Hand-over note after a visit to a supplier of teaching equipment for technical colleges.

Their automation course needs a desktop robot arm that works like a factory palletizer. It takes a block off the bench, lifts it, swings round and sets it down still upright. Industrial arms are too dear and too strong for a classroom.

- **Volume:** 100 a year.
- **Load:** 150 g in the gripper. The usual part is a 25 mm cube standing on the bench; others are up to 50 mm across.
- **Travel:** at least 340 mm from the turning axis to the held part, 200 mm of lift and 80 degrees of swing.
- **Attitude:** the held part stays upright within 3 degrees through the whole movement.
- **Misuse:** students will leave the gripper pushing on a part. Nothing may break.
- **Mounting:** the base, with whatever fixes it, takes no more than 180 x 100 mm of a wooden board. They use 4 mm wood screws.
- **Mass:** under 700 g, for the parcel rate.
- **Controller:** theirs, already bought. It has four outputs for three-pin hobby servo plugs (2.54 mm pitch, 3 A a plug), 6 V and 10 A in all, with pulses of 0.5 to 2.5 ms at 50 Hz.
- **Surroundings:** dry classrooms, 10 to 35 °C, lessons of up to two hours.
- **Price:** they will pay about 160 euros. Material and bought parts should stay under 50.

We are a small kit maker with desktop plastic printers. There is no money for moulds, and one person builds every arm with hand tools and a bench drill.

---

**What has to be held up**

The payload weighs 0.15 x 9.81 = 1.47 N. Four outputs cover swing, lift, reach and grip, so nothing is left to drive a wrist. The price points to hobby servos. A standard metal-geared one weighs 55 g and stalls at 1.08 N m. For two-hour lessons I allow a third of that, 0.36 N m.

**Design decisions**

1. **Both arm servos stand on the turret.** In a plain jointed arm the shoulder carries the payload over the whole reach: 1.47 x 0.34 = 0.50 N m, which is too much before the arm weighs anything. Instead, a lever on the shoulder line moves the forearm's tail through a rod. Lever and tail are both 57 mm; rod and main arm are both 135 mm. The shoulder now only raises the elbow. At its lowest, 27 degrees, the payload's lever is 135 cos 27 = 120 mm, or 0.18 N m. The elbow servo sees at most 1.47 x 0.147 = 0.22 N m. With the links' own weight I estimate 0.34 and 0.29 N m, still to be tested.

2. **Links of 135 and 147 mm.** With the main arm at 27 degrees and the forearm 8 down, the grip is 120 + 146 + 116 = 382 mm out. The main arm's rise plus the forearm's drop must stay between 35 and 150 degrees, short of where links meet. The controller has to hold that limit. A stem on the wrist bracket holds the claw 46 mm below the wrist: 18 for a board under the base and 28 for the reach. Level with the wrist, the claw would meet the bench only about 300 mm out, and from an 18 mm board its pads would pass over the cube.

3. **Rods keep the claw level.** A wrist servo would need a fifth output. Instead, a 135 mm rod from a turret lug holds a triangle level at the elbow, and a 147 mm rod carries that attitude on to the wrist bracket. Each rod is as long as the link beside it. The first is bent 14 mm sideways to clear the triangle's hub when the main arm leans back.

4. **The turret rides on balls.** The payload alone tips it with 1.47 x 0.382 = 0.56 N m. Hung on a servo's 5.9 mm spline, that would load the servo's own bearings. Thirty 6 mm acetal balls on a 60 mm circle take it instead. An M6 bolt through a 606 bearing holds the turret down. Keeping every ball loaded takes 2 x 0.56 / 0.030 = 37 N for the payload, and an estimated 58 N with the arm. Two disc springs give 135 N, and 100 N after the prints settle by 0.2 mm.

5. **The turret servo stands behind the axis.** The bolt has the centre, so a 25 tooth pinion drives a 50 tooth wheel of module 1.5. Stall puts 1.08 / 0.01875 = 58 N on a tooth. Over 5 mm of face, with a form factor of 0.3, that is 58 / (5 x 1.5 x 0.3) = 26 MPa, against about 45 for PLA in a short pull. The housing narrows round the servo and stands on three feet, which cannot rock.

6. **Plain pivots.** Nine arm pivots with two ball bearings each would mean 18 bearings, which would eat into the 50 euros. M4 screws and 4 mm pins run in holes drilled to 4.1 mm. The cost is play at the claw.

7. **One pin for the shoulder.** Main arm and lever turn on a 35 mm pin in a post between the two servos. The servo horns shut it in. This leaves no way to the horns' centre screws, so each horn is screwed to its link and the post keeps the link from backing off.

8. **A geared claw with rubber pads.** A 9 g micro servo gives 0.06 N m steadily. Driving the fingers directly, it would pinch with 0.06 / (2 x 0.065) = 0.46 N and drop the block. Gears of 10 and 39 teeth raise that to 1.8 N. With friction of 0.8, two pads hold 2 x 0.8 x 1.8 = 2.9 N, twice the payload. Bare plastic at about 0.3 would hold 1.1 N, too little. The pads lie parallel at 24 mm, for the 25 mm cube. The blades bow outward round larger parts. On a centred 50 mm block they stand 26 mm from the claw's middle at the block's rear corners, 1 mm clear; with 3 mm less bow it would be 23.4 mm, and they would touch before the pads.

9. **Teeth sized for a stall.** The claw servo's 0.18 N m puts 40 N on a tooth: 40 / (4.6 x 0.9 x 0.3) = 32 MPa. The stalled claw pinches with 3 x 1.8 = 5.4 N. Where the blades bow most, 35 mm from the pads, they are 10 mm wide and 3.6 thick and see 5.4 x 35 / (3.6 x 10 x 10 / 6) = 3 MPa. All gears have full-radius roots. PLA creeps and softens in a long, warm stall, so the teeth of both drives have to be tested in one.

10. **Filament-printed PLA.** Nineteen different pieces would need nineteen moulds. Cut sheet would suit the rods but not the ball tracks, horn pockets or hollow forearm. PLA is stiff and suits 35 °C. Turret, forearm and triangle are cored to save weight.

**Leads**

- The turret servo's lead drops through a slot, loops in the housing and leaves at the rear.
- The arm servos' leads hang in free loops.
- The claw's lead lies in two guides on the forearm, then meets an extension lead. It runs about 300 mm to that joint, so 60 mm is soldered into the servo's usual 250.
- All servos stalled draw 3 x 2.5 + 0.7 = 8.2 A. The controller should fuse each plug: 2 A slow for a standard servo, 0.5 A slow for the claw. These guard against a short circuit, not a stall.

**Making**

- Print the claw's gears and fingers solid.
- Drill the pivots after printing, in a jig where a piece has several.
- Ream the bearing seat and both pin seats.
- Broach the drive gear's spline socket, which is too fine for the nozzle.
- Have the finger pads laser-cut from 1 mm rubber sheet.
- Buy servos, horns, bearing, balls, disc springs, pins, the claw's extension lead and standard fasteners.

**Assembly**

1. Put nuts and turret servo into the base; add the race plate with its bearing, then the pinion.
2. Fill the track and lower the turret with its gear. Run the M6 bolt up from below until the play has gone, then half a turn more. Fit the cover.
3. Bolt on the angled rod. Add main arm and far servo, then lever, pin, near horn and near servo.
4. Add triangle, forearm with drive rod, wrist bracket and upper rod.
5. Build the claw aside, slide it onto the bracket and fix it with one screw.
6. Lay the leads with slack and screw the base to the board.

For service the cover lifts a few millimetres and slides out to the rear. The M6 bolt is reached through the floor once the base is off its board.

**Check against the brief**

| Target | Verdict |
|---|---|
| 100 a year | Expected: two arms a week without moulds; printing hours still to be timed |
| 150 g | To be tested: shoulder estimated at 0.34 of 0.36 N m, of which the wrist bracket's stem, 10 g at most, takes 0.010 x 9.81 x 0.12 = 0.01 N m |
| 25 mm cube off the bench | Met: with the wrist at 50 mm the pads span 11 to 19 mm above a bench 18 mm below the base's feet. If the cube stands level with the feet, the controller must stop the wrist at 68 mm instead |
| Parts to 50 mm | To be tested: the pads open to 66 mm, and the blades clear the rear corners of a centred 50 mm block by 26 - 25 = 1 mm, but the pads then hold it by their rear edges. Up to 2 mm behind those edges the bare plastic, 0.6 mm lower than the rubber, is only 0.6 cos 12 - 2 sin 12 = 0.2 mm clear; if the rubber gives that much, the plastic takes part of the grip and the block may slip; the plastic must then be cut back further. Round parts also to be tested |
| Reach 340 mm | Met, with nothing to spare, at a bench 18 mm below the feet: the wrist is then 93 + 61 - 104 = 50 mm up and the grip 120 + 104 + 116 = 340 mm out. That leaves 228 mm of lift if the arm draws in as it rises; straight up at 340 mm the joint limit stops the wrist at 93 + 106 + 43 = 242 mm, after 192. The buyer must be asked whether the 200 mm is wanted at full reach; if so, the links must be longer and the shoulder's torque worked out again |
| Lift 200 mm | Met if the arm may draw in as it rises: the controller must stop the wrist at 50 mm, or the claw strikes the bench; that leaves 278 - 50 = 228 mm, or 278 - 68 = 210 mm with the cube level with the feet |
| Swing 80 degrees | Met: 90 degrees, using 180 at the servo |
| Upright within 3 degrees | Expected miss at the top: estimated 1.4 to 2.1 degrees nose down at the bench, 3.6 to 5.3 in the highest pose; to be tested. The pivots that level the claw need smooth 4 mm pins in reamed holes, to cut the tilt to 3 / 5.3 = 57%; they take out play but not bending. How they are kept in without a screw's head and nut has to be worked out, and the tilt measured with the payload on |
| Gripper left pushing | Missed so far: 32 MPa at stall is still to be tested, and nothing surely ends the heating of a stalled servo, since a 0.5 A slow fuse may carry its 0.7 A stall without blowing; nor need 2 A slow stop a standard servo's 2.5 A. Each servo's lead needs a self-resetting fuse that carries a third of the stall current and trips at stall; the types have to be tested, also with a push just too weak to trip them. A trip lets the arm sink or the part fall, and the servo may restart by itself once the fuse cools, so students must switch off before reaching in |
| Base 180 x 100 mm, 4 mm screws | Met: 157 x 87 mm, 4.5 mm holes |
| Under 700 g | Expected: 520 g is reported for a like arm, and I estimate 590 g for this one; to be weighed |
| Controller | Met for plugs and current: four plugs, 2.5 of 3 A each at most, 8.2 of 10 A in all; 50 Hz suits hobby servos, but that 0.5 to 2.5 ms turns the type bought through the swing's 180 degrees is to be checked; whether it can hold the joint limit, stop the wrist at 50 mm and fuse each plug is to be checked |
| 10 to 35 °C, dry, two-hour lessons | To be tested: PLA suits the room, but not a hot car, and the servos warm their printed seats |
| Cost under 50 euros | Not costed; hobby servos, plain pivots and printing serve it, but filament and bought parts have to be priced before release |

**Weak spots**

- At bench level the claw works only in a narrow ring, from about 280 to 340 mm from the axis.
- Turret gear play of 0.3 mm at 37.5 mm radius becomes 3 mm at the claw.
- On a 50 mm part the pads sit about 12 degrees off parallel.
- There are no brakes, so the arm sinks when power is cut. This stays open: the buyer has to say whether that is allowed beside students' hands; if not, the arm needs balancing springs, which aren't in the model yet.

**Open points**

Neither of these is in the model below yet, and each holds up its release:

- self-resetting fuses
- smooth pivot pins

design.py (build123d, millimetres) builds the pieces and their assembly, and ends with product, the parts list, where each made piece names the folder of its shop programs. Its other words: bodies: what moves as one, the first standing still; joins: how the copies of a body hold; joints: a tree, each at 0 in the pose drawn; flexible: thin and springy; stops: copies that meet at the end of a range; loops: pins that close a linkage; couples: gears, screws, belts and cables; cables: drawn only; order: each copy with the way it comes from, and how far; show: about six seconds of the product at work; stands: false if it is held, hung or bolted down; mounted: what a wall, door or bench holds; yearly: how many are made in a year; spec: the ratings, loads, sizes and flows of such a product; drives: what moves each axis; tools: tool points with their payload. Part 1 of 2:

FILE: design.py
"""Printed desktop palletizer arm (EEZYbotARM MK2): geared turret, two linked arm axes and a geared claw.

The arm points to -x. Every link is drawn in a frame of its own, x along it and z up, with the y of the whole arm;
"near" is -y and "far" is +y. Points of a side view are (x, z).
"""
import math

from build123d import *


# ---- Linkage: centres of the pivots
SHOULDER_Z = 93
MAIN_ARM_L = 135  # also the angled rod
FOREARM_L = 147
CRANK_L = 57  # lever and forearm tail
# Each rod is as long as the link beside it, so the forearm follows the lever and the claw stays level. Fitted the other
# way round, the two straight rods flatten the lever and tip the claw 12 degrees up
DRIVE_ROD_L, UPPER_ROD_L = MAIN_ARM_L, FOREARM_L
LUG = Vector(38.5, 25)  # turret lug from the shoulder, and the triangle's rear eye from the elbow
TRIANGLE_FRONT = BRACKET_TOP = Vector(-32.5, 28.5)  # from the elbow, and from the wrist
MAIN_ARM_RISE, FOREARM_DROP = 27, 26
BASE_TURN = 18
TURRET_SWING, MAIN_ARM_MOST, CLAW_OPENING = 45, 120, 30  # degrees: each way from the middle, from forward, each finger
FOREARM_DROPS = (-20, 64)  # least and most; the controller also stops the wrist 50 above the feet, with the claw 3 above a bench 18 below them
FOLDS = (35, 150)  # least and most of rise + drop: the controller's joint limit on both arm servos, short of where the links meet

# ---- Fits
GAP = 0.3  # between links that pass each other
SLIP = 0.2  # round a part in a printed pocket
ELBOW_GAP = 0.15  # on each side of the main arm's tongue, which guides the forearm
BOND = 0.05  # thickness of a glue line
PIVOT_HOLE = 4.1  # drilled; runs on an M4 screw or a 4 mm pin
M2_HOLE, M3_HOLE, M3_PIVOT_HOLE = 2.2, 3.4, 3.1
LEAD_IN, EDGE_BREAK = 0.4, 0.6
LAYER = 0.2  # of the printer
BACKLASH, CLAW_BACKLASH = 0.3, 0.15  # of a pair of printed gears

# ---- Standard fasteners, by thread size
PAN_HEAD = {2: (4, 1.6), 3: (5.6, 2.4), 4: (8, 3.1)}  # ISO 7045: diameter, height
TAPPING_HEAD = {2: (3.8, 1.6), 2.2: (4.2, 1.8), 2.9: (5.5, 2.4)}
NUT = {3: (5.5, 2.4, 4), 4: (7, 3.2, 5), 6: (10, 5.2, 7)}  # across flats, height, height as an ISO 10511 locknut
WASHER_D, WASHER_BORE, WASHER_T = 9, 4.3, 0.8  # ISO 7089 M4
BEARING_BORE, BEARING_D, BEARING_W, BEARING_INNER_D = 6, 17, 6, 9  # 606ZZ
BEARING_SEAT, BEARING_SHOULDER = 16.97, 12  # reamed for a light press; square opening over it
BEARING_RELIEF_D, BEARING_RELIEF_H = 17.4, 2  # under the shoulder, where the reamer runs out
SPRING_D, SPRING_BORE, SPRING_T, SPRING_FREE, SPRING_SET = 12.5, 6.2, 0.35, 0.8, 0.25  # DIN 2093 C; pressed in by SPRING_SET
PIN_D, SHOULDER_PIN_L, WRIST_PIN_L = 4, 35, 24
SHOULDER_PIN_SEAT, WRIST_PIN_SEAT = 4.03, 3.97  # reamed: a push fit and a press fit
KNURL_D, KNURL_L = 4.2, 4  # at the wrist pin's far end
ELBOW_SCREW_L = 40

# ---- Standard servo, MG996R class; z = 0 is the underside of the ears
SERVO_L, SERVO_W, SERVO_UP, SERVO_DOWN = 40.4, 20, 10, 26.7
SERVO_EARS, SERVO_EAR_T, SERVO_HOLES, SERVO_HOLE = 54.5, 2.5, (49.5, 10), 4.4
SERVO_NOSE = 10.1  # output axis from the nearer end
SERVO_MID = SERVO_NOSE - SERVO_L / 2
SERVO_COLLAR_D, SERVO_COLLAR_H, SERVO_SPLINE_D, SERVO_SPLINE_H, SERVO_SPLINE_TEETH = 13, 1.6, 5.9, 3.8, 25
SERVO_CASE_SCREWS, SERVO_BEVEL, SERVO_EAR_SLIT = (35.6, 15.4), 2, 1.4
SERVO_LEAD_Z, SERVO_GROMMET = 4 - SERVO_DOWN, 2
SERVO_SCREW_PILOT = 2.3
HORN_LOW = SERVO_UP + SERVO_COLLAR_H + 0.5
HORN_TOP = SERVO_UP + SERVO_COLLAR_H + SERVO_SPLINE_H + 1.2
HORN_T, HORN_HUB_R, DISC_HORN_D, DISC_HORN_PCD = 2, 4.2, 20, 15
HORN_PILOT, HORN_PILOT_DEPTH = 1.7, 5.6  # for 2.2 mm thread-forming screws

# ---- Micro servo, SG90 class
MICRO_L, MICRO_W, MICRO_UP, MICRO_DOWN = 22.8, 12.2, 6.8, 15.9
MICRO_EARS, MICRO_EAR_T, MICRO_HOLES, MICRO_HOLE = 32.3, 2.5, 27.8, 2
MICRO_NOSE = 6.1
MICRO_MID = MICRO_NOSE - MICRO_L / 2
MICRO_COLLAR_D, MICRO_COLLAR_H, MICRO_SPLINE_D, MICRO_SPLINE_H, MICRO_SPLINE_TEETH = 11.6, 4, 4.8, 3, 21
MICRO_SPLINE_ROOT_D, MICRO_SPLINE_GROOVE = 4.4, 0.28
MICRO_LEAD_Z = 3 - MICRO_DOWN
MICRO_SCREW_PILOT = 1.6

# ---- Base housing and cover
BASE_R, BASE_H, BASE_REAR, BASE_TAPER, BASE_WALL = 43.5, 54, 96.5, 17, 2.4
FLOOR_T, FLOOR_OPENING_D = 1.2, 64
FOOT_W, FOOT_OUT, FOOT_T, FOOT_HOLE, FOOT_HOLE_OUT, GUSSET_T = 21, 17, 4.4, 4.5, 9, 2.4
FRONT_GUSSET_H, REAR_GUSSET_H, REAR_FOOT_ALONG = 23, 15, 61
LEAD_PORT, LEAD_PORT_Y, LEAD_PORT_Z = (10, 5), 7, 14  # passes a servo's plug
BULKHEAD_T, BULKHEAD_SILL, BULKHEAD_PORT_Y = 2.4, 6, 19
GROMMET_SLOT_W, LEAD_SLOT_W, EAR_BOSS_L, EAR_BOSS_H, CRADLE_L = 7, 4.8, 8, 9, 5
COVER_T, COVER_INSET, COVER_LIP_T, COVER_LIP_H, COVER_FRONT = 2, 1.6, 1.6, 4, 22
VENT_W, VENT_PITCH, VENT_FIRST, VENT_ROWS = 2.5, 11, 52, 4

# ---- Turret drive and ball race
MODULE, WHEEL_TEETH, PINION_TEETH = 1.5, 50, 25
DEDENDUM = 1.4  # modules: wheel and pinion have full-radius roots, as ISO 53 profile D
PINION_X = MODULE * (WHEEL_TEETH + PINION_TEETH) / 2
PLATE_Z, PLATE_T, PLATE_R = 36, 8.4, BASE_R - BASE_WALL - GAP
PLATE_SCREW_R, PLATE_SCREW_ANGLES, PLATE_SCREW_Z, PLATE_NUT_TOP = 37, (50, 180, -50), 41, 33
CORBEL_W, CORBEL_Z = 9.6, 26
BALL_D, BALLS, TRACK_R, GROOVE_R, RACE_GAP = 6, 30, 30, 3.1, 1.2
BALL_Z = PLATE_Z + PLATE_T + RACE_GAP / 2
WHEEL_Z, WHEEL_T, WHEEL_SCREW_R = PLATE_Z + PLATE_T + RACE_GAP, 7.4, 22
KING_NUT_SUNK = 3.6  # M6 locknut in the wheel's top
# Two disc springs under the M6 bolt's head hold the wheel on the balls. The bolt is run up until the play has gone, and half
# a turn further: 135 N, of which 100 N is left when the prints have settled by 0.2; the loaded arm needs 58 N
KING_TAKE_UP = 0.6  # between spigot and bearing, so that the springs' force goes through the balls
KING_HEAD_Z = PLATE_Z - 2 * (SPRING_FREE - SPRING_SET)
PINION_Z, PINION_T = WHEEL_Z + LAYER, 5  # low enough to lift off its horn under the turret's rim
TURRET_SERVO_Z = PINION_Z + HORN_T - HORN_TOP

# ---- Turret
TURRET_Z, TURRET_R, TURRET_CONE_Z, TURRET_TOP, TURRET_TOP_R = WHEEL_Z + WHEEL_T, 39.5, 63, 114.5, 35.5
DECK_Z, DECK_FILLET, CHEEK_Y, SERVO_SEAT_Y = 71, 9, 25, 32
ARM_SERVO_Y = SERVO_SEAT_Y + SERVO_EAR_T
HORN_Y = ARM_SERVO_Y - HORN_TOP  # floor of both horn pockets
POST_T, POST_R, POST_FOOT_L, POST_FOOT_W, POST_FOOT_H = 6, 9, 30, 14, 6
WHEEL_SCREW_Z, WHEEL_NUT_SUNK = WHEEL_Z + 20, 4.6
CORE_RINGS, CORE_TOP, CORE_RIB = ((8, 21.5), (23.5, 37)), DECK_Z - 2, 10  # pockets under the deck

# ---- Links across the arm (y)
MAIN_ARM_W, BEAM_W, BRACKET_W, FORK_W = 20, 14, 14, 22.4
HUB_Y = 20.3  # outer faces of the two horn hubs
CHEEK_FACE_Y, TAIL_FACE_Y, TAIL_BACK_Y, TONGUE_Y = -17, -13.4, -5, 1.5
ROD_T, ROD_W, ROD_EYE_R, ROD_FLANGE_T, ROD_RIB_W = 5, 8, 6, 2, 3
DRIVE_ROD_Y = TAIL_FACE_Y - GAP  # its flat back
TRIANGLE_Y, TRIANGLE_T = 16.5, 5  # near face of the triangle's plate and of the turret lug
LEVEL_ROD_Y = TRIANGLE_Y - GAP  # far face of the angled rod and the upper rod
LEVER_BACK_Y, LEVER_FORK_Y = -MAIN_ARM_W / 2 - GAP, -24.5

# ---- Side outlines of the links
ARM_HUB_R, ARM_HEAD_R, ARM_BACK, ARM_BELLY = 13.5, 10.5, (-73, 4.5), (-60, -18.8)
ARM_CHORD, ARM_WINDOWS = 5.3, ((-103.5, -76), (-68.5, -39.5))
ARM_SLOT_L, ARM_RELIEF_R = 17, 27
HUB_R, LEVER_EYE_R, LEVER_FLARE = 12, 7, (26, 39)
ROD_BEND = Vector(25, 14)  # each bend of the angled rod, from its eye
BEAM_UNDER, BEAM_NOSE, BEAM_CROWN = 5, (-134, 18.5), (0, 32.5)
BEAM_RIDGE = ((20, 27.5), (41, 24.5), (54, 12), (13, 12))
ELBOW_LUG_R, ELBOW_NUT_SUNK, FORK_EYE_R, CHEEK_BLEND = 9, 4, 5, 1.5
TUNNEL_W, TUNNEL_WALL, TUNNEL_ENDS = 8.8, 1.8, (-140, -8)
ELBOW_CORE = ((-22, 4), (11, 4), (11, 27.5), (0, 29.8), (-22, 28))  # hollows under the crown and under the ridge
RIDGE_CORE = ((15, 10), (49, 10), (49, 13.5), (40, 22.3), (20, 25.5), (15, 26.5))
GUIDES, GUIDE_SLOPE, GUIDE_L, GUIDE_T, GUIDE_LIP = (Vector(-79, 15.4), Vector(-68, 10.3)), -25, 5, 1.6, 0.5  # hold the claw's lead
# The fork's knee (lower corner, upper corner, brow) on its face, at the face's edge, and where it grows from the beam
FORK_FACE = ((-126.5, 4), (-133.5, 15.3), (-137.5, 14))
FORK_EDGE = ((-125.2, 3.8), (-132.7, 16.3), (-137.8, 14.8))
FORK_ROOT = ((-121.5, BEAM_UNDER + 0.2), (-130, 18.6), (-137.5, 17))
FORK_RELIEF, FORK_RELIEF_Z = 1, 9  # depth and lower edge of the upper rod's way past the far prong
BEAM_RECESSES = (((-119.5, 10), (-86, 10), (-90.5, 16.5), (-122.5, 13.5)), ((-80, 10), (-50.5, 10), (-50.5, 20.5), (-85.5, 17)))
TRIANGLE_APEX_R, TRIANGLE_EYE_R, TRIANGLE_HUB_R = 8, 6.5, 26
TRIANGLE_CORE, TRIANGLE_RIB, TRIANGLE_RIB_ANGLES = (8, 23.5), 1.8, (54, 86, 118)  # cells in the hub
TRIANGLE_WINDOWS = (((26, 14.5), (32, 20), (29.5, 26), (19, 25.5)), ((-22, 17.5), (-14.5, 27), (-24.5, 28.5), (-26.5, 22.5)))

# ---- Wrist bracket, from the wrist pivot, and claw, from a point CLAW_DROP below it
CLAW_DROP, STEM_L = 46, 12  # 18 for a board under the base and 28 for the reach; the bracket's stem, along x
BRACKET_EYE_R, BRACKET_TOP_R, BRACKET_WALL = 5, 5, 2.4
BRACKET_POCKET = ((-33, 10.5), (-15.5, 10.5), (-33, 24.5))
BRACKET_FRONT = BRACKET_TOP.X - BRACKET_TOP_R
DOVETAIL_DEPTH, DOVETAIL_NECK, DOVETAIL_TOP = 4.5, 9, 17
MOUNT_SCREW_X, MOUNT_NUT_Z = -38, -2.4
BLOCK_X, BLOCK_W, BLOCK_TOP = (-44.5, -34), 21, 17.5
PALM_UNDER, PALM_TOP, PALM_NOSE, PALM_W = -1 - MICRO_UP, -1, -83, 30
FINGER_MODULE, FINGER_TEETH = 1.25, 16
CLAW_MODULE, DRIVE_TEETH, DRIVEN_TEETH, SECTOR_TEETH, DRIVE_SHIFT = 0.9, 10, 39, 7, 0.45
FINGER_DEDENDUM, DRIVE_DEDENDUM, DRIVEN_DEDENDUM = 1.1, 1.35, 1.05  # modules: no deeper than the mating tips need
FINGER_X, FINGER_Y = -51.8, FINGER_MODULE * FINGER_TEETH / 2
CLAW_SERVO_X = FINGER_X - math.sqrt((CLAW_MODULE * (DRIVE_TEETH + DRIVEN_TEETH) / 2) ** 2 - FINGER_Y**2)
CLAW_MESH_ANGLE = math.degrees(math.atan2(FINGER_Y, CLAW_SERVO_X - FINGER_X))  # from the near finger to the servo
FINGER_L, FINGER_T, TIP_L, TIP_W, TIP_H = 68, 3.6, 8, 6.5, 9
TOE_IN = 10  # degrees: the tips meet when shut, and the pads lie parallel at an opening of 24
PAD_L, PAD_H, PAD_T, PAD_SUNK, PAD_R = 7, 8, 1, 0.4, 0.5  # rubber facing of each tip
HEEL = (5, 8.5)  # behind the pivots: the fingers meet here when wide open
FINGER_Z = PALM_UNDER - SLIP - FINGER_T
FINGER_KEY = 10  # hexagon of the driven gear
CLAW_GEAR_TOP, DRIVE_GEAR_T, DRIVEN_GEAR_T, DRIVEN_HUB_R = -12.2, 5.4, 4.6, 7.5
DRIVE_SOCKET = CLAW_GEAR_TOP - (PALM_UNDER - MICRO_COLLAR_H - MICRO_SPLINE_H)
DRIVE_SCREW_SUNK = PAN_HEAD[2][1]

# ---- Leads
WIRE_D, PLUG_L, PLUG_W, PLUG_T, PLUG_PITCH = 1.3, 14, 8, 2.7, 2.54


# ---------------------------------------------------------------- geometry helpers
ON_BASE = (Align.CENTER, Align.CENTER, Align.MIN)
HANGING = (Align.CENTER, Align.CENTER, Align.MAX)
FLIP = Rot(X=180)


def polar(r, angle):
    return Vector(r, 0).rotate(Axis.Z, angle)


def heading(v):
    return math.degrees(math.atan2(v.Y, v.X))


def side(y):
    """Plane of a side view at y; what is drawn on it is extruded toward the near side."""
    return Plane.XZ.offset(-y)


def web(*discs):
    """Outline stretched round discs (centre, radius), listed anticlockwise."""
    discs = [(Vector(c), r) for c, r in discs]
    pairs = list(zip(discs, discs[1:] + discs[:1]))
    normals = [heading(b - a) - math.degrees(math.acos((ra - rb) / (b - a).length)) for (a, ra), (b, rb) in pairs]
    with BuildSketch() as outline:
        with BuildLine():
            for ((a, ra), (b, rb)), leave, follow in zip(pairs, normals, normals[1:] + normals[:1]):
                Line(a + polar(ra, leave), b + polar(rb, leave))
                CenterArc(b, rb, leave, (follow - leave) % 360)
        make_face()
    return outline.sketch


def rounded(points, radius=0):
    """Polygon with rounded corners."""
    points = [Vector(p) for p in points]
    if sum(a.cross(b).Z for a, b in zip(points, points[1:] + points[:1])) < 0:
        points.reverse()
    with BuildSketch() as outline:
        Polygon(*points, align=None)
        if radius:
            fillet(outline.vertices(), radius)
    return outline.sketch


def mirrored(half):
    """The corners of an outline that is symmetric about x, from those of one half."""
    return [*half, *[(x, -y) for x, y in reversed(half)]]


def gear(module, teeth, first=0.0, count=None, addendum=1.0, shift=0.0, backlash=BACKLASH, dedendum=1.25, round_root=False):
    """20 degree involute gear with a tooth at the angle first; with count, only so many teeth stand on the root circle.
    With round_root, each gap ends in one full radius."""
    pitch_r = module * teeth / 2
    base_r, root_r, tip_r = pitch_r * math.cos(math.radians(20)), pitch_r - (dedendum - shift) * module, pitch_r + (addendum + shift) * module
    thickness = module * (math.pi / 2 + 2 * shift * math.tan(math.radians(20))) - backlash / 2

    def involute(r):
        pressure = math.acos(min(base_r / r, 1))
        return math.tan(pressure) - pressure

    def half(r):
        return math.degrees(thickness / (2 * pitch_r) + involute(pitch_r) - involute(r))

    start_r = max(base_r, root_r + module / 2 if round_root else root_r)
    spread = 180 / teeth if round_root else half(root_r)  # from a tooth's middle to where it meets the root circle
    radii = (start_r, (start_r + tip_r) / 2, tip_r)
    angles = [first + k * 360 / teeth for k in range(count or teeth)]
    with BuildSketch() as outline:
        with BuildLine():
            for angle, following in zip(angles, angles[1:] + [first + 360]):
                for hand in (-1, 1):
                    ThreePointArc(*[polar(r, angle + hand * half(r)) for r in radii])
                    root = polar(root_r, angle + hand * spread), polar(start_r, angle + hand * half(start_r))
                    if round_root:
                        TangentArc(*root, tangent=polar(1, angle + hand * (spread - 90)))
                    elif start_r > root_r:
                        Line(*root)
                CenterArc((0, 0), tip_r, angle - half(tip_r), 2 * half(tip_r))
                if not math.isclose(following - angle, 2 * spread):
                    CenterArc((0, 0), root_r, angle + spread, following - angle - 2 * spread)
        make_face()
    return outline.sketch


def bore(d, length, lead_in=LEAD_IN):
    """Cutter for a through hole from z = 0 to length, chamfered at both mouths."""
    r = d / 2
    with BuildPart() as cutter:
        with BuildSketch(Plane.XZ):
            Polygon((0, 0), (r + lead_in, 0), (r, lead_in), (r, length - lead_in), (r + lead_in, length), (0, length), align=None)
        revolve(axis=Axis.Z)
    return cutter.part


def pivot_holes(points, far, near, d=PIVOT_HOLE):
    """Cutters for 4 mm pivots through a link that lies between two values of y."""
    return [side(far) * Pos(Vector(p)) * bore(d, far - near) for p in points]


def nut_pocket(size):
    with BuildSketch() as outline:
        RegularPolygon((NUT[size][0] + SLIP) / 2, 6, major_radius=False)
    return outline.sketch


def bridged_roof(size, hole):
    """Cutter over a nut pocket whose roof prints without support: a slot one layer high, then a square, then the hole."""
    with BuildPart() as cutter:
        Box(hole, NUT[size][0] + SLIP, LAYER, align=ON_BASE)
        Box(hole, hole, 2 * LAYER, align=ON_BASE)
    return cutter.part


HORN_HOLES = [polar(DISC_HORN_PCD / 2, 45 + 90 * k) for k in range(4)]


def horn_seat():
    """Cutter for the pocket of a disc horn, whose floor is z = 0, and for the pilot holes of its four screws."""
    r, depth = (DISC_HORN_D + SLIP) / 2, HUB_Y - HORN_Y
    with BuildPart() as cutter:
        with BuildSketch(Plane.XZ):
            Polygon((0, 0), (r, 0), (r, depth - LEAD_IN), (r + LEAD_IN, depth), (0, depth), align=None)
        revolve(axis=Axis.Z)
        with Locations(*HORN_HOLES):
            Cylinder(HORN_PILOT / 2, HORN_PILOT_DEPTH, align=HANGING)
    return cutter.part


def rims(part, axis=Axis.Y):
    """The edges of the two outermost faces along an axis."""
    groups = part.faces().filter_by(axis).group_by(axis)
    return groups[0].edges() + groups[-1].edges()


# ---------------------------------------------------------------- base
WALL_POINT = polar(BASE_R, 90 - BASE_TAPER)  # where the round front runs into the straight side
REAR_FOOT = WALL_POINT + polar(REAR_FOOT_ALONG, -BASE_TAPER)
FEET = [  # place on the wall with x outward, height of the gussets
    (Location((-BASE_R, 0), 180), FRONT_GUSSET_H),
    *[(Location((REAR_FOOT.X, s * REAR_FOOT.Y), s * (90 - BASE_TAPER)), REAR_GUSSET_H) for s in (-1, 1)],
]
PLATE_SCREWS = [Rot(Z=angle) * Pos(PLATE_SCREW_R, 0) for angle in PLATE_SCREW_ANGLES]
SERVO_EAR_HOLES = [(SERVO_MID + i * SERVO_HOLES[0] / 2, j * SERVO_HOLES[1] / 2) for i in (-1, 1) for j in (-1, 1)]
TURRET_SERVO = Location((PINION_X, 0, TURRET_SERVO_Z), 180)


def base_outline(inset=0.0):
    start = polar(BASE_R - inset, 90 - BASE_TAPER)
    rear = BASE_REAR - inset
    corner = start.Y - (rear - start.X) * math.tan(math.radians(BASE_TAPER))
    with BuildSketch() as outline:
        with BuildLine():
            CenterArc((0, 0), BASE_R - inset, 90 - BASE_TAPER, 180 + 2 * BASE_TAPER)
            Polyline((start.X, -start.Y), (rear, -corner), (rear, corner), start)
        make_face()
        fillet(outline.vertices().group_by(Axis.X)[-1], 1.5)
    return outline.sketch


def foot(gusset_h):
    root = -2  # reaches into the wall
    with BuildPart() as pad:
        with BuildSketch(side(FOOT_W / 2)):
            add(rounded([(root, 0), (FOOT_OUT, 0), (FOOT_OUT, FOOT_T), (FOOT_OUT - 1, FOOT_T), (0, gusset_h - 1), (root, gusset_h)]))
        extrude(amount=FOOT_W)
        fillet(pad.edges().filter_by(Axis.Z).group_by(Axis.X)[-1], 0.8)
        with Locations((0, 0, FOOT_T)):
            Box(2 * FOOT_OUT, FOOT_W - 2 * GUSSET_T, gusset_h, align=ON_BASE, mode=Mode.SUBTRACT)
        with Locations((FOOT_HOLE_OUT, 0, 0)):
            add(bore(FOOT_HOLE, FOOT_T), mode=Mode.SUBTRACT)
    return pad.part


def make_base():
    servo_front = PINION_X - SERVO_NOSE - GAP
    servo_rear = PINION_X - SERVO_NOSE + SERVO_L + GAP
    with BuildPart() as base:
        extrude(base_outline(), BASE_H)
        chamfer(base.edges().group_by(Axis.Z)[-1], LEAD_IN)
        extrude(Pos(Z=FLOOR_T) * base_outline(BASE_WALL), BASE_H, mode=Mode.SUBTRACT)
        Cylinder(FLOOR_OPENING_D / 2, 2 * FLOOR_T, mode=Mode.SUBTRACT)  # way to the M6 bolt
        for place, gusset_h in FEET:
            add(place * foot(gusset_h))
        # Three corbels carry the race plate, each with a slot for an ISO 10511 M3 locknut
        with BuildPart():
            with BuildSketch():
                with Locations(*PLATE_SCREWS):
                    SlotCenterPoint((5, 0), (0, 0), CORBEL_W)
                add(base_outline(1), mode=Mode.INTERSECT)
            extrude(amount=PLATE_Z)
            Cone(PLATE_SCREW_R + 15, PLATE_SCREW_R - 6, CORBEL_Z, align=ON_BASE, mode=Mode.SUBTRACT)  # their sloping undersides
        with BuildSketch(Plane.XY.offset(PLATE_NUT_TOP)):
            with Locations(*PLATE_SCREWS):
                add(nut_pocket(3))
                Rectangle(7, NUT[3][0] + SLIP, align=(Align.MAX, Align.CENTER))
        extrude(amount=-NUT[3][2] - SLIP, mode=Mode.SUBTRACT)
        add([Pos(Z=PLATE_NUT_TOP) * place * bridged_roof(3, M3_HOLE) for place in PLATE_SCREWS], mode=Mode.SUBTRACT)
        with Locations(*[Pos(Z=PLATE_Z) * place for place in PLATE_SCREWS]):
            Hole(M3_HOLE / 2, 12)
        # The servo's front ear stands on a bulkhead from wall to wall, with a boss for each screw
        face = servo_front - BULKHEAD_T
        with BuildSketch():
            with Locations((servo_front, 0)):
                Rectangle(BULKHEAD_T, 2 * BASE_R, align=(Align.MAX, Align.CENTER))
            add(base_outline(1), mode=Mode.INTERSECT)
        extrude(amount=TURRET_SERVO_Z)
        nose, knee = servo_front - EAR_BOSS_L, TURRET_SERVO_Z - EAR_BOSS_H
        with BuildSketch(side(SERVO_W / 2)):
            add(rounded([(face, TURRET_SERVO_Z), (nose, TURRET_SERVO_Z), (nose, knee), (face, knee - (face - nose))]))
        extrude(amount=SERVO_W)
        # Two cheeks cradle the case and take the gears' side force off the screws
        for y in (SERVO_W / 2 + SLIP / 2 + BULKHEAD_T, -SERVO_W / 2 - SLIP / 2):
            with BuildSketch(side(y)):
                end = servo_front + CRADLE_L
                add(rounded([(servo_front, TURRET_SERVO_Z), (end, TURRET_SERVO_Z), (end, knee), (servo_front, knee - CRADLE_L)]))
            extrude(amount=BULKHEAD_T)
        with BuildSketch(Plane.YZ.offset(servo_front)):  # lead-in for the case
            add(rounded([(s * (SERVO_W / 2 + out), TURRET_SERVO_Z - down) for s, out, down in ((1, 0, 0.7), (1, 0.7, 0), (-1, 0.7, 0), (-1, 0, 0.7))]))
        extrude(amount=CRADLE_L, mode=Mode.SUBTRACT)
        # The lead goes down straight through a slot, loops in the round room and comes back through a port
        with BuildSketch(Plane.XY.offset(BULKHEAD_SILL)):
            with Locations((servo_front, 0)):
                Rectangle(BULKHEAD_T, GROMMET_SLOT_W, align=(Align.MAX, Align.CENTER))
                Rectangle(EAR_BOSS_L, LEAD_SLOT_W, align=(Align.MAX, Align.CENTER))
        extrude(amount=TURRET_SERVO_Z, mode=Mode.SUBTRACT)
        with BuildSketch(Plane.YZ.offset(face)):
            with Locations((BULKHEAD_PORT_Y, LEAD_PORT_Z)):
                RectangleRounded(*reversed(LEAD_PORT), 1.5)
        extrude(amount=BULKHEAD_T, mode=Mode.SUBTRACT)
        with BuildSketch(side(SERVO_W / 2)):  # corbel for the rear ear
            add(rounded([(servo_rear, TURRET_SERVO_Z), (servo_rear, 25), (BASE_REAR - 2, 17), (BASE_REAR - 2, TURRET_SERVO_Z)]))
        extrude(amount=SERVO_W)
        with Locations(*[TURRET_SERVO * Pos(hole) for hole in SERVO_EAR_HOLES]):
            Hole(SERVO_SCREW_PILOT / 2, 8)
        with BuildSketch(Plane.YZ.offset(BASE_REAR)):
            with Locations((LEAD_PORT_Y, LEAD_PORT_Z)):
                RectangleRounded(*LEAD_PORT, 1.5)
        extrude(amount=-BASE_WALL - 0.5, mode=Mode.SUBTRACT)
    return base.part


def make_cover():
    with BuildPart() as cover:
        with BuildSketch():
            add(base_outline(COVER_INSET))
            Circle(TURRET_R + 1, mode=Mode.SUBTRACT)
            split(bisect_by=Plane.YZ.offset(COVER_FRONT))
        extrude(amount=COVER_T)
        chamfer(cover.edges().group_by(Axis.Z)[-1], LEAD_IN)
        with BuildSketch():  # lip that locates it in the rear box
            add(base_outline(BASE_WALL + SLIP))
            add(base_outline(BASE_WALL + SLIP + COVER_LIP_T), mode=Mode.SUBTRACT)
            split(bisect_by=Plane.YZ.offset(COVER_FRONT + 12))
        extrude(amount=-COVER_LIP_H)
        with BuildSketch():  # vents: pairs, and one across the narrow end
            for row in range(VENT_ROWS - 1):
                length = 16 - 3 * row
                with Locations(*[(VENT_FIRST + row * VENT_PITCH, s * (length / 2 + 2)) for s in (-1, 1)]):
                    RectangleRounded(VENT_W, length, 1)
            with Locations((VENT_FIRST + (VENT_ROWS - 1) * VENT_PITCH, 0)):
                RectangleRounded(VENT_W, 20, 1)
        extrude(amount=COVER_T, mode=Mode.SUBTRACT)
    return cover.part


# ---------------------------------------------------------------- turret drive
def make_race_plate():
    with BuildPart() as plate:
        with BuildSketch():
            Circle(PLATE_R)
            with Locations((PLATE_R, 0)):
                Rectangle(7, SERVO_W + 2, mode=Mode.SUBTRACT)  # clears the servo's screws
        extrude(amount=PLATE_T)
        chamfer(plate.edges().group_by(Axis.Z)[0], LEAD_IN)
        with Locations((0, 0, BALL_Z - PLATE_Z + GROOVE_R - BALL_D / 2)):
            Torus(TRACK_R, GROOVE_R, mode=Mode.SUBTRACT)
        # Seat of the 606 bearing. Its shoulder meets the outer ring only, and prints as two crossed pairs of bridges
        Cylinder(BEARING_SEAT / 2, BEARING_W, align=ON_BASE, mode=Mode.SUBTRACT)
        Cone(BEARING_SEAT / 2 + LEAD_IN, BEARING_SEAT / 2, LEAD_IN, align=ON_BASE, mode=Mode.SUBTRACT)
        with Locations((0, 0, BEARING_W)):
            Cylinder(BEARING_RELIEF_D / 2, BEARING_RELIEF_H, align=HANGING, mode=Mode.SUBTRACT)
        with BuildSketch(Plane.XY.offset(BEARING_W)):
            Circle(BEARING_RELIEF_D / 2)
            Rectangle(BEARING_SHOULDER, 2 * BEARING_D, mode=Mode.INTERSECT)
        extrude(amount=LAYER, mode=Mode.SUBTRACT)
        with BuildSketch():
            RectangleRounded(BEARING_SHOULDER, BEARING_SHOULDER, 0.5)
        extrude(amount=PLATE_T, mode=Mode.SUBTRACT)
        with Locations(*PLATE_SCREWS):
            Hole(M3_HOLE / 2)
        with BuildSketch(Plane.XY.offset(PLATE_SCREW_Z - PLATE_Z)):
            with Locations(*PLATE_SCREWS):
                SlotCenterPoint((3, 0), (0, 0), PAN_HEAD[3][0] + 2 * SLIP)
        extrude(amount=PLATE_T, mode=Mode.SUBTRACT)
    return plate.part


WHEEL_SCREWS = [(s * WHEEL_SCREW_R, 0) for s in (-1, 1)]


def make_turret_gear():
    spigot = WHEEL_Z - PLATE_Z - BEARING_W - KING_TAKE_UP
    with BuildPart() as wheel:
        extrude(gear(MODULE, WHEEL_TEETH, dedendum=DEDENDUM, round_root=True), WHEEL_T)
        with Locations((0, 0, -RACE_GAP / 2 - GROOVE_R + BALL_D / 2)):
            Torus(TRACK_R, GROOVE_R, mode=Mode.SUBTRACT)
        Cone(BEARING_INNER_D / 2, 5.5, spigot, align=HANGING)  # guides the bolt; stops short of the bearing
        Hole((BEARING_BORE + SLIP) / 2)
        extrude(Pos(Z=WHEEL_T) * nut_pocket(6), -KING_NUT_SUNK, mode=Mode.SUBTRACT)
        add(Pos(Z=WHEEL_T - KING_NUT_SUNK) * FLIP * bridged_roof(6, BEARING_BORE + SLIP), mode=Mode.SUBTRACT)
        with Locations(*WHEEL_SCREWS):
            Hole(M3_HOLE / 2)
        with BuildSketch():
            with Locations(*WHEEL_SCREWS):
                add(nut_pocket(3))
        extrude(amount=WHEEL_NUT_SUNK, mode=Mode.SUBTRACT)
    return wheel.part


def make_pinion():
    with BuildPart() as pinion:
        extrude(gear(MODULE, PINION_TEETH, dedendum=DEDENDUM, round_root=True), PINION_T)
        Cylinder((DISC_HORN_D + SLIP) / 2, 2 * HORN_T, mode=Mode.SUBTRACT)  # seat of the disc horn
        Hole(PAN_HEAD[3][0] / 2 + LEAD_IN)
        with Locations(*HORN_HOLES):  # four screws form their threads in horn and pinion alike, so the joint has no play
            Hole(HORN_PILOT / 2)
    return pinion.part


def make_turret():
    slot = SERVO_W + 2 * GAP
    with BuildPart() as turret:
        with BuildSketch(Plane.XZ):
            add(rounded([(0, TURRET_Z), (TURRET_R, TURRET_Z), (TURRET_R, TURRET_CONE_Z), (TURRET_TOP_R, TURRET_TOP), (0, TURRET_TOP)]))
        revolve(axis=Axis.Z)
        with BuildSketch(Plane.YZ):  # the trough between the two cheeks
            with Locations((0, DECK_Z)):
                RectangleRounded(2 * CHEEK_Y, TURRET_TOP, DECK_FILLET, align=(Align.CENTER, Align.MIN))
        extrude(amount=BASE_R, both=True, mode=Mode.SUBTRACT)
        trough = [f for f in turret.faces() if f.bounding_box().min.Z > DECK_Z - 1 and max(-f.bounding_box().min.Y, f.bounding_box().max.Y) < CHEEK_Y + 0.1]
        edges = [e for f in trough for e in f.edges()]
        fillet([e for e in edges if sum(e.is_same(other) for other in edges) == 1], 1.5)
        with BuildSketch(Plane.XZ):  # rounds the cheeks' tops
            with BuildLine():
                crown = RadiusArc((TURRET_TOP_R - 6, TURRET_TOP + 0.1), (TURRET_TOP_R + 1, TURRET_TOP - 4), 8.5)
                Polyline(crown @ 1, (TURRET_TOP_R + 1, TURRET_TOP + 0.1), crown @ 0)
            make_face()
        revolve(axis=Axis.Z, mode=Mode.SUBTRACT)
        # Post for the shoulder pin
        extrude(side(POST_T / 2) * web(((0, SHOULDER_Z), POST_R), ((-10, DECK_Z), 3), ((10, DECK_Z), 3)), POST_T)
        with BuildSketch(Plane.XY.offset(DECK_Z)):
            RectangleRounded(POST_FOOT_L, POST_FOOT_W, 2)
        with BuildSketch(Plane.XY.offset(DECK_Z + POST_FOOT_H)):
            RectangleRounded(POST_FOOT_L - 5, POST_T + 0.4, 1)
        loft()
        add(pivot_holes([(0, SHOULDER_Z)], POST_T / 2, -POST_T / 2, SHOULDER_PIN_SEAT), mode=Mode.SUBTRACT)
        # Lug for the angled rod, grown from the far cheek
        eye, back = LUG + Vector(0, SHOULDER_Z), TRIANGLE_Y + TRIANGLE_T
        with BuildSketch(side(back)):
            add(rounded([(16, DECK_Z - 1), (30.5, DECK_Z - 1), (33.5, 97), (16, 101)]))
            add(web((eye, 7), ((20, 100), 4), ((29.5, 97), 4)))
        extrude(amount=TRIANGLE_T)
        with BuildSketch(Plane.XY.offset(DECK_Z - 1)):
            add(rounded([(16, back), (30.5, back), (26, CHEEK_Y + 1), (16, CHEEK_Y + 1)]))
        with BuildSketch(Plane.XY.offset(100)):
            add(rounded([(16, back), (30.5, back), (22, CHEEK_Y + 1), (16, CHEEK_Y + 1)]))
        loft()
        add(pivot_holes([eye], back, TRIANGLE_Y), mode=Mode.SUBTRACT)
        # Seat, window and four pilot holes for a standard servo in each cheek
        for s in (-1, 1):
            seat = Plane((0, s * SERVO_SEAT_Y, SHOULDER_Z), x_dir=(0, 0, 1), z_dir=(0, s, 0))
            with BuildSketch(seat):
                Rectangle(2 * SHOULDER_Z, slot + 0.6)
            extrude(amount=TURRET_R, mode=Mode.SUBTRACT)
            with BuildSketch(seat):
                with Locations((SERVO_MID, 0)):
                    Rectangle(SERVO_L + 2 * GAP, slot)
            extrude(amount=SERVO_EAR_T - SERVO_UP - 0.5, mode=Mode.SUBTRACT)
            with Locations(*[seat.location * Pos(hole) for hole in SERVO_EAR_HOLES]):
                Hole(SERVO_SCREW_PILOT / 2, 8)
        # The disc is cored from below by two rings with pitched roofs; solid stays round the screws and under the servos
        with BuildPart(mode=Mode.SUBTRACT):
            with BuildSketch(Plane.XZ):
                for inner, outer in CORE_RINGS:
                    eaves = CORE_TOP - 7.5
                    add(rounded([(inner, TURRET_Z), (outer, TURRET_Z), (outer, eaves), ((inner + outer) / 2, CORE_TOP), (inner, eaves)]))
            revolve(axis=Axis.Z)
            Box(2 * TURRET_R, CORE_RIB, DECK_Z, align=ON_BASE, mode=Mode.SUBTRACT)
            with BuildSketch():
                Rectangle(slot + 4, 2 * TURRET_R)
                Circle(CORE_RINGS[0][1] + 1, mode=Mode.SUBTRACT)
            extrude(amount=DECK_Z, mode=Mode.SUBTRACT)
        # The M6 locknut keys into the underside
        pocket = NUT[6][2] - KING_NUT_SUNK + SLIP
        extrude(Pos(Z=TURRET_Z) * nut_pocket(6), pocket, mode=Mode.SUBTRACT)
        extrude(Pos(Z=TURRET_Z + pocket) * nut_pocket(6), 6, taper=18, mode=Mode.SUBTRACT)  # room for the bolt's end
        with Locations(*[(x, y, DECK_Z) for x, y in WHEEL_SCREWS]):
            CounterBoreHole(M3_HOLE / 2, PAN_HEAD[3][0] / 2 + LEAD_IN, DECK_Z - WHEEL_SCREW_Z, DECK_Z - TURRET_Z)
    return turret.part


# ---------------------------------------------------------------- links
def make_main_arm():
    """Origin on the shoulder axis, elbow toward -x."""
    head, half = Vector(-MAIN_ARM_L, 0), MAIN_ARM_W / 2
    with BuildSketch() as outline:
        with BuildLine():
            belly = ThreePointArc(head + polar(ARM_HEAD_R, -102), ARM_BELLY, polar(ARM_HUB_R, -80))
            back = ThreePointArc(polar(ARM_HUB_R, 104), ARM_BACK, head + polar(ARM_HEAD_R, 79))
            ThreePointArc(belly @ 1, (ARM_HUB_R, 0), back @ 0)
            ThreePointArc(back @ 1, head + polar(ARM_HEAD_R, 180), belly @ 0)
        make_face()
    with BuildSketch() as windows:
        for start, end in ARM_WINDOWS:
            with Locations(((start + end) / 2, 0)):
                Rectangle(end - start, 60)
        with Locations(belly.arc_center):
            Circle(belly.radius - ARM_CHORD, mode=Mode.INTERSECT)
        with Locations(back.arc_center):
            Circle(back.radius + ARM_CHORD, mode=Mode.SUBTRACT)
        fillet(windows.vertices(), 2.5)
    with BuildPart() as arm:
        extrude(side(half) * (outline.sketch - windows.sketch), MAIN_ARM_W)
        chamfer(rims(arm), 1)
        # Hub with the pocket for the shoulder servo's horn
        with BuildSketch(side(HUB_Y)):
            Circle(HUB_R)
        extrude(amount=HUB_Y - half)
        add(side(HORN_Y) * (FLIP * horn_seat()), mode=Mode.SUBTRACT)
        # Slot for the turret's post
        with Locations((-ARM_SLOT_L, 0, 0)):
            Box(40, POST_T + 2 * GAP, 50, align=(Align.MIN, Align.CENTER, Align.CENTER), mode=Mode.SUBTRACT)
        # The head is a tongue between the forearm's lugs
        with BuildSketch(side(half)):
            with Locations(head):
                Circle(ARM_RELIEF_R)
        extrude(amount=half - TONGUE_Y, mode=Mode.SUBTRACT)
        add(pivot_holes([(0, 0)], HORN_Y, -half) + pivot_holes([head], TONGUE_Y, -half), mode=Mode.SUBTRACT)
    return arm.part


def make_lever():
    """Origin on the shoulder axis, fork toward +x."""
    eye, (flare_start, flare_end) = Vector(CRANK_L, 0), LEVER_FLARE
    with BuildPart() as lever:
        with BuildSketch(side(LEVER_BACK_Y)):
            add(web(((0, 0), HUB_R), ((flare_end, 0), LEVER_EYE_R)))
            add(web(((flare_end, 0), LEVER_EYE_R), (eye, LEVER_EYE_R)))
        extrude(amount=LEVER_BACK_Y - LEVER_FORK_Y)
        with BuildSketch() as step:  # the near face swells toward the fork
            add(rounded([(-20, -HUB_Y), (flare_start, -HUB_Y), (flare_end, LEVER_FORK_Y), (-20, LEVER_FORK_Y)]))
            fillet(step.vertices().group_by(Axis.Y)[-1].sort_by(Axis.X)[-1], 14)
        extrude(amount=20, both=True, mode=Mode.SUBTRACT)
        sides = lever.faces().filter_by(lambda face: abs(face.normal_at().Y) > 0.5)
        edges = [e for face in sides for e in face.edges()]
        chamfer([e for e in edges if sum(e.is_same(other) for other in edges) == 1], EDGE_BREAK)
        add(side(-HORN_Y) * horn_seat(), mode=Mode.SUBTRACT)  # for the elbow servo's horn
        with BuildSketch(side(DRIVE_ROD_Y + GAP)):  # slot; its floor slopes to let the rod lie back
            add(rounded([(31, 9), (49, -1.5), (50, -9), (70, -9), (70, 9)]))
        extrude(amount=ROD_T + 2 * GAP, mode=Mode.SUBTRACT)
        add(pivot_holes([(0, 0)], LEVER_BACK_Y, -HORN_Y) + pivot_holes([eye], LEVER_BACK_Y, LEVER_FORK_Y), mode=Mode.SUBTRACT)
    return lever.part


def rod(corners):
    """A ribbed rod through the corners with an eye at each end; its flat back lies on z = 0."""
    half, rib, start, end = ROD_W / 2, ROD_RIB_W / 2, Vector(corners[0]), Vector(corners[-1])
    with BuildPart() as link:
        with BuildLine() as path:
            FilletPolyline(*corners, radius=12) if len(corners) > 2 else Line(*corners)
        with BuildSketch(Plane(start, x_dir=(0, 0, 1), z_dir=Vector(corners[1]) - start)):
            add(rounded(mirrored([(0, half), (ROD_FLANGE_T, half), (ROD_T - 0.8, rib), (ROD_T, rib)])))
        sweep(path=path.line)
        with BuildPart() as eyes:
            with Locations(start, end):
                Cylinder(ROD_EYE_R, ROD_T, align=ON_BASE)
            chamfer(eyes.edges().group_by(Axis.Z)[-1], 0.8)
        with Locations(start, end):
            add(bore(PIVOT_HOLE, ROD_T), mode=Mode.SUBTRACT)
    return link.part


def make_drive_rod():
    return rod([(0, 0), (DRIVE_ROD_L, 0)])


def make_upper_rod():
    return rod([(0, 0), (UPPER_ROD_L, 0)])


def make_angled_rod():
    """Bent to clear the triangle's hub when the main arm leans back."""
    return rod([(0, 0), (-ROD_BEND.X, ROD_BEND.Y), (ROD_BEND.X - MAIN_ARM_L, ROD_BEND.Y), (-MAIN_ARM_L, 0)])


BACK_SLOPE = heading(Vector(BEAM_CROWN) - Vector(BEAM_NOSE))
BACK_LEVEL = Rot(Y=BACK_SLOPE)


def lead_guide():
    """A hook over a flat lead that runs along x on the face y = 0; the lead is pushed in from below, past the lip."""
    room, edge = WIRE_D + GAP, 1.5 * WIRE_D + GAP
    out, top, low = room + GUIDE_T, edge + GUIDE_T, -edge - 2 * GUIDE_LIP
    with BuildPart() as guide:
        with BuildSketch(Plane.YZ):
            add(rounded([(-1.5, low), (0, low), (0, edge), (room, edge), (room, -edge), (room - GUIDE_LIP, -edge - GUIDE_LIP), (room, low),
                         (out, low), (out, top - 1), (0, top - 1 + out), (-1.5, top - 1 + out)]))
        extrude(amount=GUIDE_L / 2, both=True)
    return guide.part

def make_forearm():
    """Origin on the elbow axis, wrist toward -x, tail toward +x; tipped at the end so that its back is level, as it is printed."""
    wrist, tail, half = Vector(-FOREARM_L, 0), Vector(CRANK_L, 0), BEAM_W / 2
    lug = [(-29, BEAM_UNDER), (2.5, -11.4), (13, BEAM_UNDER)]  # its tip is rounded to ELBOW_LUG_R
    with BuildPart() as forearm:
        # Tapered beam with a ridge over the elbow
        with BuildSketch(side(half)) as profile:
            add(rounded([BEAM_NOSE, (BEAM_NOSE[0], BEAM_UNDER), *lug[:2], (13, BEAM_UNDER), *reversed(BEAM_RIDGE), BEAM_CROWN]))
            for corner, radius in ((BEAM_CROWN, 40), (BEAM_RIDGE[0], 30), (BEAM_RIDGE[1], 20), (BEAM_RIDGE[2], 2.5), (lug[0], 12), (lug[1], ELBOW_LUG_R)):
                fillet(profile.vertices().sort_by_distance(corner)[0], radius)
        extrude(amount=BEAM_W)
        fillet(rims(forearm), 1.8)
        # Near cheek and tail: a plate with a sloping shoulder that swells out of the beam's side
        with BuildPart() as cheek:
            with BuildSketch(side(TAIL_BACK_Y)) as profile:
                add(rounded([(-47, 22), (-47, BEAM_UNDER), *lug, (40, BEAM_UNDER), tail + polar(ROD_EYE_R, -125), tail + polar(ROD_EYE_R, 42), (41, 22)]))
                for corner, radius in ((lug[0], 12), (lug[1], ELBOW_LUG_R), (lug[2], 2.5), ((40, BEAM_UNDER), 20), ((41, 22), 15)):
                    fillet(profile.vertices().sort_by_distance(corner)[0], radius)
                with Locations(tail):
                    Circle(ROD_EYE_R)
            extrude(amount=TAIL_BACK_Y - CHEEK_FACE_Y)
            with BuildSketch():
                add(rounded([(-47, 0), (-47, -half), (-17.5, CHEEK_FACE_Y), (13, CHEEK_FACE_Y), (17, TAIL_FACE_Y), (70, TAIL_FACE_Y), (70, 0)]))
            extrude(amount=30, both=True, mode=Mode.INTERSECT)
            with BuildSketch(Plane.YZ) as shoulder:
                add(rounded([(0, -20), (0, 26), (CHEEK_FACE_Y, 12.5), (CHEEK_FACE_Y, -20)]))
                fillet(shoulder.vertices().sort_by_distance((CHEEK_FACE_Y, 12.5))[0], 4)
            extrude(amount=70, both=True, mode=Mode.INTERSECT)
            lug_face = cheek.faces().filter_by(Plane.XZ).sort_by(Axis.Y)[0]
            fillet(lug_face.edges().filter_by(lambda edge: edge.bounding_box().max.Z < BEAM_UNDER), CHEEK_BLEND)
        # Wrist fork
        with BuildPart() as fork:
            for y, knee in ((FORK_W / 2, FORK_FACE), (FORK_W / 2 - 0.8, FORK_EDGE), (half - 1, FORK_ROOT)):
                eye_r = FORK_EYE_R - (0.8 if knee is FORK_FACE else 0)
                with BuildSketch(side(-y)):
                    with BuildLine():
                        nose = CenterArc(wrist, eye_r, 135, 157)
                        Polyline(nose @ 1, *knee, nose @ 0)
                    make_face()
            loft(ruled=True)
            extrude(fork.faces().sort_by(Axis.Y)[-1], half - 1, dir=(0, 1, 0))
            mirror(about=Plane.XZ)
        with BuildSketch(side(BRACKET_W / 2 + SLIP)):
            add(rounded([(-160, -10), (-142.5, -10), (-132.5, 22), (-160, 22)]))
        extrude(amount=BRACKET_W + 2 * SLIP, mode=Mode.SUBTRACT)
        # The far prong is eased where the upper rod passes it with the forearm raised
        face, eased = FORK_W / 2, FORK_W / 2 - FORK_RELIEF
        with BuildSketch(Plane.YZ.offset(wrist.X)):
            add(rounded([(face, FORK_RELIEF_Z - FORK_RELIEF), (eased, FORK_RELIEF_Z), (eased, BEAM_NOSE[1]), (face, BEAM_NOSE[1])]))
        extrude(amount=FORK_ROOT[0][0] - wrist.X, mode=Mode.SUBTRACT)
        for y in (half, 1 - half):  # two shallow panels in each side
            for recess in BEAM_RECESSES:
                extrude(side(y) * rounded(recess, 0.8), 1, mode=Mode.SUBTRACT)
        # The beam is hollow from the fork to the elbow; the tunnel's V floor prints without support
        keel = BEAM_UNDER + TUNNEL_WALL
        for x in TUNNEL_ENDS:
            roof = BEAM_CROWN[1] + x * math.tan(math.radians(BACK_SLOPE)) - TUNNEL_WALL
            with BuildSketch(Plane.YZ.offset(x)):
                add(rounded([(0, keel), (TUNNEL_W / 2, keel + 4.6), (TUNNEL_W / 2, roof), (-TUNNEL_W / 2, roof), (-TUNNEL_W / 2, keel + 4.6)]))
        loft(mode=Mode.SUBTRACT)
        extrude(side(TONGUE_Y + ELBOW_GAP) * rounded(ELBOW_CORE, 1), TONGUE_Y + ELBOW_GAP + TUNNEL_W / 2, mode=Mode.SUBTRACT)
        extrude(side(TUNNEL_W / 2) * rounded(RIDGE_CORE, 1), TUNNEL_W, mode=Mode.SUBTRACT)
        # Two guides hold the claw's lead flat on the far side, where the upper rod passes over it; it slides in them
        for centre in GUIDES:
            add(Location((centre.X, half, centre.Y), (0, -GUIDE_SLOPE, 0)) * lead_guide())
        # Pocket in which the main arm's head swings
        with BuildSketch(side(TONGUE_Y + ELBOW_GAP)):
            add(web(((0, 0), ARM_HEAD_R + 1), ((-48, -12), 10), ((22, -26), ARM_HEAD_R + 1)))
        extrude(amount=TONGUE_Y + MAIN_ARM_W / 2 + 2 * ELBOW_GAP, mode=Mode.SUBTRACT)
        extrude(side(CHEEK_FACE_Y + ELBOW_NUT_SUNK) * nut_pocket(4), ELBOW_NUT_SUNK, mode=Mode.SUBTRACT)
        add(pivot_holes([(0, 0)], half, CHEEK_FACE_Y + ELBOW_NUT_SUNK), mode=Mode.SUBTRACT)
        add(pivot_holes([wrist], FORK_W / 2, -FORK_W / 2, WRIST_PIN_SEAT) + pivot_holes([tail], TAIL_BACK_Y, TAIL_FACE_Y), mode=Mode.SUBTRACT)
    with BuildPart() as level:
        add(BACK_LEVEL * forearm.part)
    return level.part


def make_triangle():
    """Origin on the elbow axis."""
    back, hub_face = TRIANGLE_Y + TRIANGLE_T, BEAM_W / 2 + GAP
    corners = (Vector(0, 0), TRIANGLE_APEX_R), (LUG, TRIANGLE_EYE_R), (TRIANGLE_FRONT, TRIANGLE_EYE_R)
    with BuildPart() as triangle:
        with BuildSketch(side(back)):
            add(web(*corners))
            for window in TRIANGLE_WINDOWS:
                add(rounded(window, 2), mode=Mode.SUBTRACT)
        extrude(amount=TRIANGLE_T)
        chamfer(rims(triangle), 0.6)
        with BuildSketch(side(TRIANGLE_Y)) as fan:  # the hub that bears on the forearm
            add(web(*[(centre, r - 1.5) for centre, r in corners]))
            Circle(TRIANGLE_HUB_R, mode=Mode.INTERSECT)
            fillet(fan.vertices().filter_by(lambda v: v.Y > 0), 3)
        extrude(amount=TRIANGLE_Y - hub_face)
        fillet(triangle.edges().group_by(Axis.Y)[0], 2)
        with BuildSketch(side(back)):  # four cells core the hub from the far side; their roofs are short bridges
            add(web(*[(centre, r - 3.5) for centre, r in corners]))
            Circle(TRIANGLE_CORE[1], mode=Mode.INTERSECT)
            Circle(TRIANGLE_CORE[0], mode=Mode.SUBTRACT)
            for angle in TRIANGLE_RIB_ANGLES:
                Rectangle(2 * TRIANGLE_HUB_R, TRIANGLE_RIB, angle, mode=Mode.SUBTRACT)
        extrude(amount=back - hub_face - 2.4, mode=Mode.SUBTRACT)
        add(pivot_holes([(0, 0)], back, hub_face) + pivot_holes([LUG, TRIANGLE_FRONT], back, TRIANGLE_Y), mode=Mode.SUBTRACT)
    return triangle.part


# ---------------------------------------------------------------- wrist and claw
def dovetail(grow=0.0):
    """Plan of the tool mount on the bracket's front."""
    half, neck, root = BRACKET_W / 2 + grow, DOVETAIL_NECK / 2 + grow, BRACKET_FRONT - 1 + grow / 2
    return rounded(mirrored([(BRACKET_FRONT - DOVETAIL_DEPTH - grow, half), (root - half + neck, half), (root, neck), (BRACKET_FRONT, neck)]))


def make_wrist_bracket():
    """Origin on the wrist axis."""
    half, boss_face, stem_end = BRACKET_W / 2, LEVEL_ROD_Y - ROD_T - GAP, -BRACKET_EYE_R - CLAW_DROP
    with BuildPart() as bracket:
        with BuildSketch(side(half)):
            add(rounded([(BRACKET_FRONT, stem_end), (BRACKET_FRONT + STEM_L, stem_end), (BRACKET_FRONT + STEM_L, -BRACKET_EYE_R),
                         (0, -BRACKET_EYE_R), polar(BRACKET_EYE_R, 53), (-23, 24),
                         BRACKET_TOP + polar(BRACKET_TOP_R, 30), (BRACKET_FRONT, BRACKET_TOP.Y)]))
            Circle(BRACKET_EYE_R)
            with Locations(BRACKET_TOP):
                Circle(BRACKET_TOP_R)
        extrude(amount=BRACKET_W)
        extrude(side(half - BRACKET_WALL) * rounded(BRACKET_POCKET, 1.5), BRACKET_W, mode=Mode.SUBTRACT)
        chamfer(bracket.edges().group_by(Axis.Y)[0], EDGE_BREAK)
        with BuildSketch(side(boss_face)):  # spacer out to the upper rod
            with Locations(BRACKET_TOP):
                Circle(BRACKET_TOP_R)
        extrude(amount=boss_face - half)
        with BuildSketch(Plane.YZ.offset(BRACKET_FRONT)):  # window through the front and the slope
            with Locations((0, 20)):
                RectangleRounded(7, 5, 1.5)
        extrude(amount=30, mode=Mode.SUBTRACT)
        with BuildSketch(Plane.YZ.offset(-14.5)):  # a V groove along each side
            with Locations((-half, 3.7), (half, 3.7)):
                RegularPolygon(2.7, 4)
        extrude(amount=-20, mode=Mode.SUBTRACT)
        extrude(Pos(Z=stem_end) * dovetail(), DOVETAIL_TOP + BRACKET_EYE_R)
        with Locations(Location((MOUNT_SCREW_X, 0, stem_end), (180, 0, 0))):
            Hole(M3_HOLE / 2, 9)
        with BuildSketch(Plane.XY.offset(MOUNT_NUT_Z - CLAW_DROP)):  # slot for an ISO 10511 M3 locknut
            with Locations((MOUNT_SCREW_X, 0)):
                add(nut_pocket(3))
                Rectangle(7, NUT[3][0] + SLIP, align=(Align.MAX, Align.CENTER))
        extrude(amount=NUT[3][2] + SLIP, mode=Mode.SUBTRACT)
        add(pivot_holes([(0, 0)], half, -half) + pivot_holes([BRACKET_TOP], boss_face, -half), mode=Mode.SUBTRACT)
    return bracket.part


CLAW_SERVO = Plane((CLAW_SERVO_X, 0, PALM_TOP), x_dir=(-1, 0, 0), z_dir=(0, 0, -1)).location
MICRO_EAR_HOLES = [(MICRO_MID + s * MICRO_HOLES / 2, 0) for s in (-1, 1)]
FINGER_PIVOTS = [(FINGER_X, s * FINGER_Y) for s in (-1, 1)]  # near, far


def make_claw_base():
    """Origin CLAW_DROP below the wrist axis."""
    front, rear = BLOCK_X
    with BuildPart() as palm:
        with BuildSketch(Plane.XY.offset(PALM_UNDER)) as plan:
            add(rounded(mirrored([(PALM_NOSE, 9), (FINGER_X - 8, PALM_W / 2), (FINGER_X + 4, PALM_W / 2), (front + 0.5, BLOCK_W / 2), (rear, BLOCK_W / 2)])))
            fillet(plan.vertices().filter_by(lambda v: v.X < front), 5)
            fillet(plan.vertices().group_by(Axis.X)[-1], 1)
        extrude(amount=BLOCK_TOP - PALM_UNDER)
        chamfer(palm.edges().group_by(Axis.Z)[0], 0.6)
        with BuildSketch(side(PALM_W)):  # leaves the flat palm and the upright block behind it
            with Locations((front, PALM_TOP)):
                RectangleRounded(60, 40, 2.5, align=(Align.MAX, Align.MIN))
        extrude(amount=2 * PALM_W, mode=Mode.SUBTRACT)
        with BuildSketch(Plane.XY.offset(-BRACKET_EYE_R)):  # slides up the bracket's dovetail until its floor meets it
            add(dovetail(SLIP))
            with Locations((BRACKET_FRONT - SLIP, 0)):
                Rectangle(10, BRACKET_W + 2 * SLIP, align=(Align.MIN, Align.CENTER))
        extrude(amount=30, mode=Mode.SUBTRACT)
        with Locations(Location((MOUNT_SCREW_X, 0, PALM_UNDER), (180, 0, 0))):
            CounterSinkHole(M3_HOLE / 2, 3.36, 3, 90)  # ISO 10642 M3
        with Locations(CLAW_SERVO * Pos(MICRO_MID, 0)):  # window and ear pocket for a micro servo
            Box(MICRO_L + 2 * SLIP, MICRO_W + 2 * SLIP, 2 * MICRO_UP, mode=Mode.SUBTRACT)
            Box(MICRO_EARS + 2 * SLIP, MICRO_W + 2 * SLIP, 2 * MICRO_EAR_T, mode=Mode.SUBTRACT)
        with Locations(*[CLAW_SERVO * Pos(hole) for hole in MICRO_EAR_HOLES]):
            Hole(MICRO_SCREW_PILOT / 2, MICRO_UP)
        with Locations(*[(x, y, PALM_UNDER) for x, y in FINGER_PIVOTS]):
            add(bore(M3_PIVOT_HOLE, PALM_TOP - PALM_UNDER), mode=Mode.SUBTRACT)
    return palm.part


# The near finger's pad: origin at the tip's lower corner, x back along the face, y toward the work
PAD_FACE = Location((-FINGER_L, FINGER_Y - SLIP / 2, TIP_H - PAD_H), (0, 0, -TOE_IN))
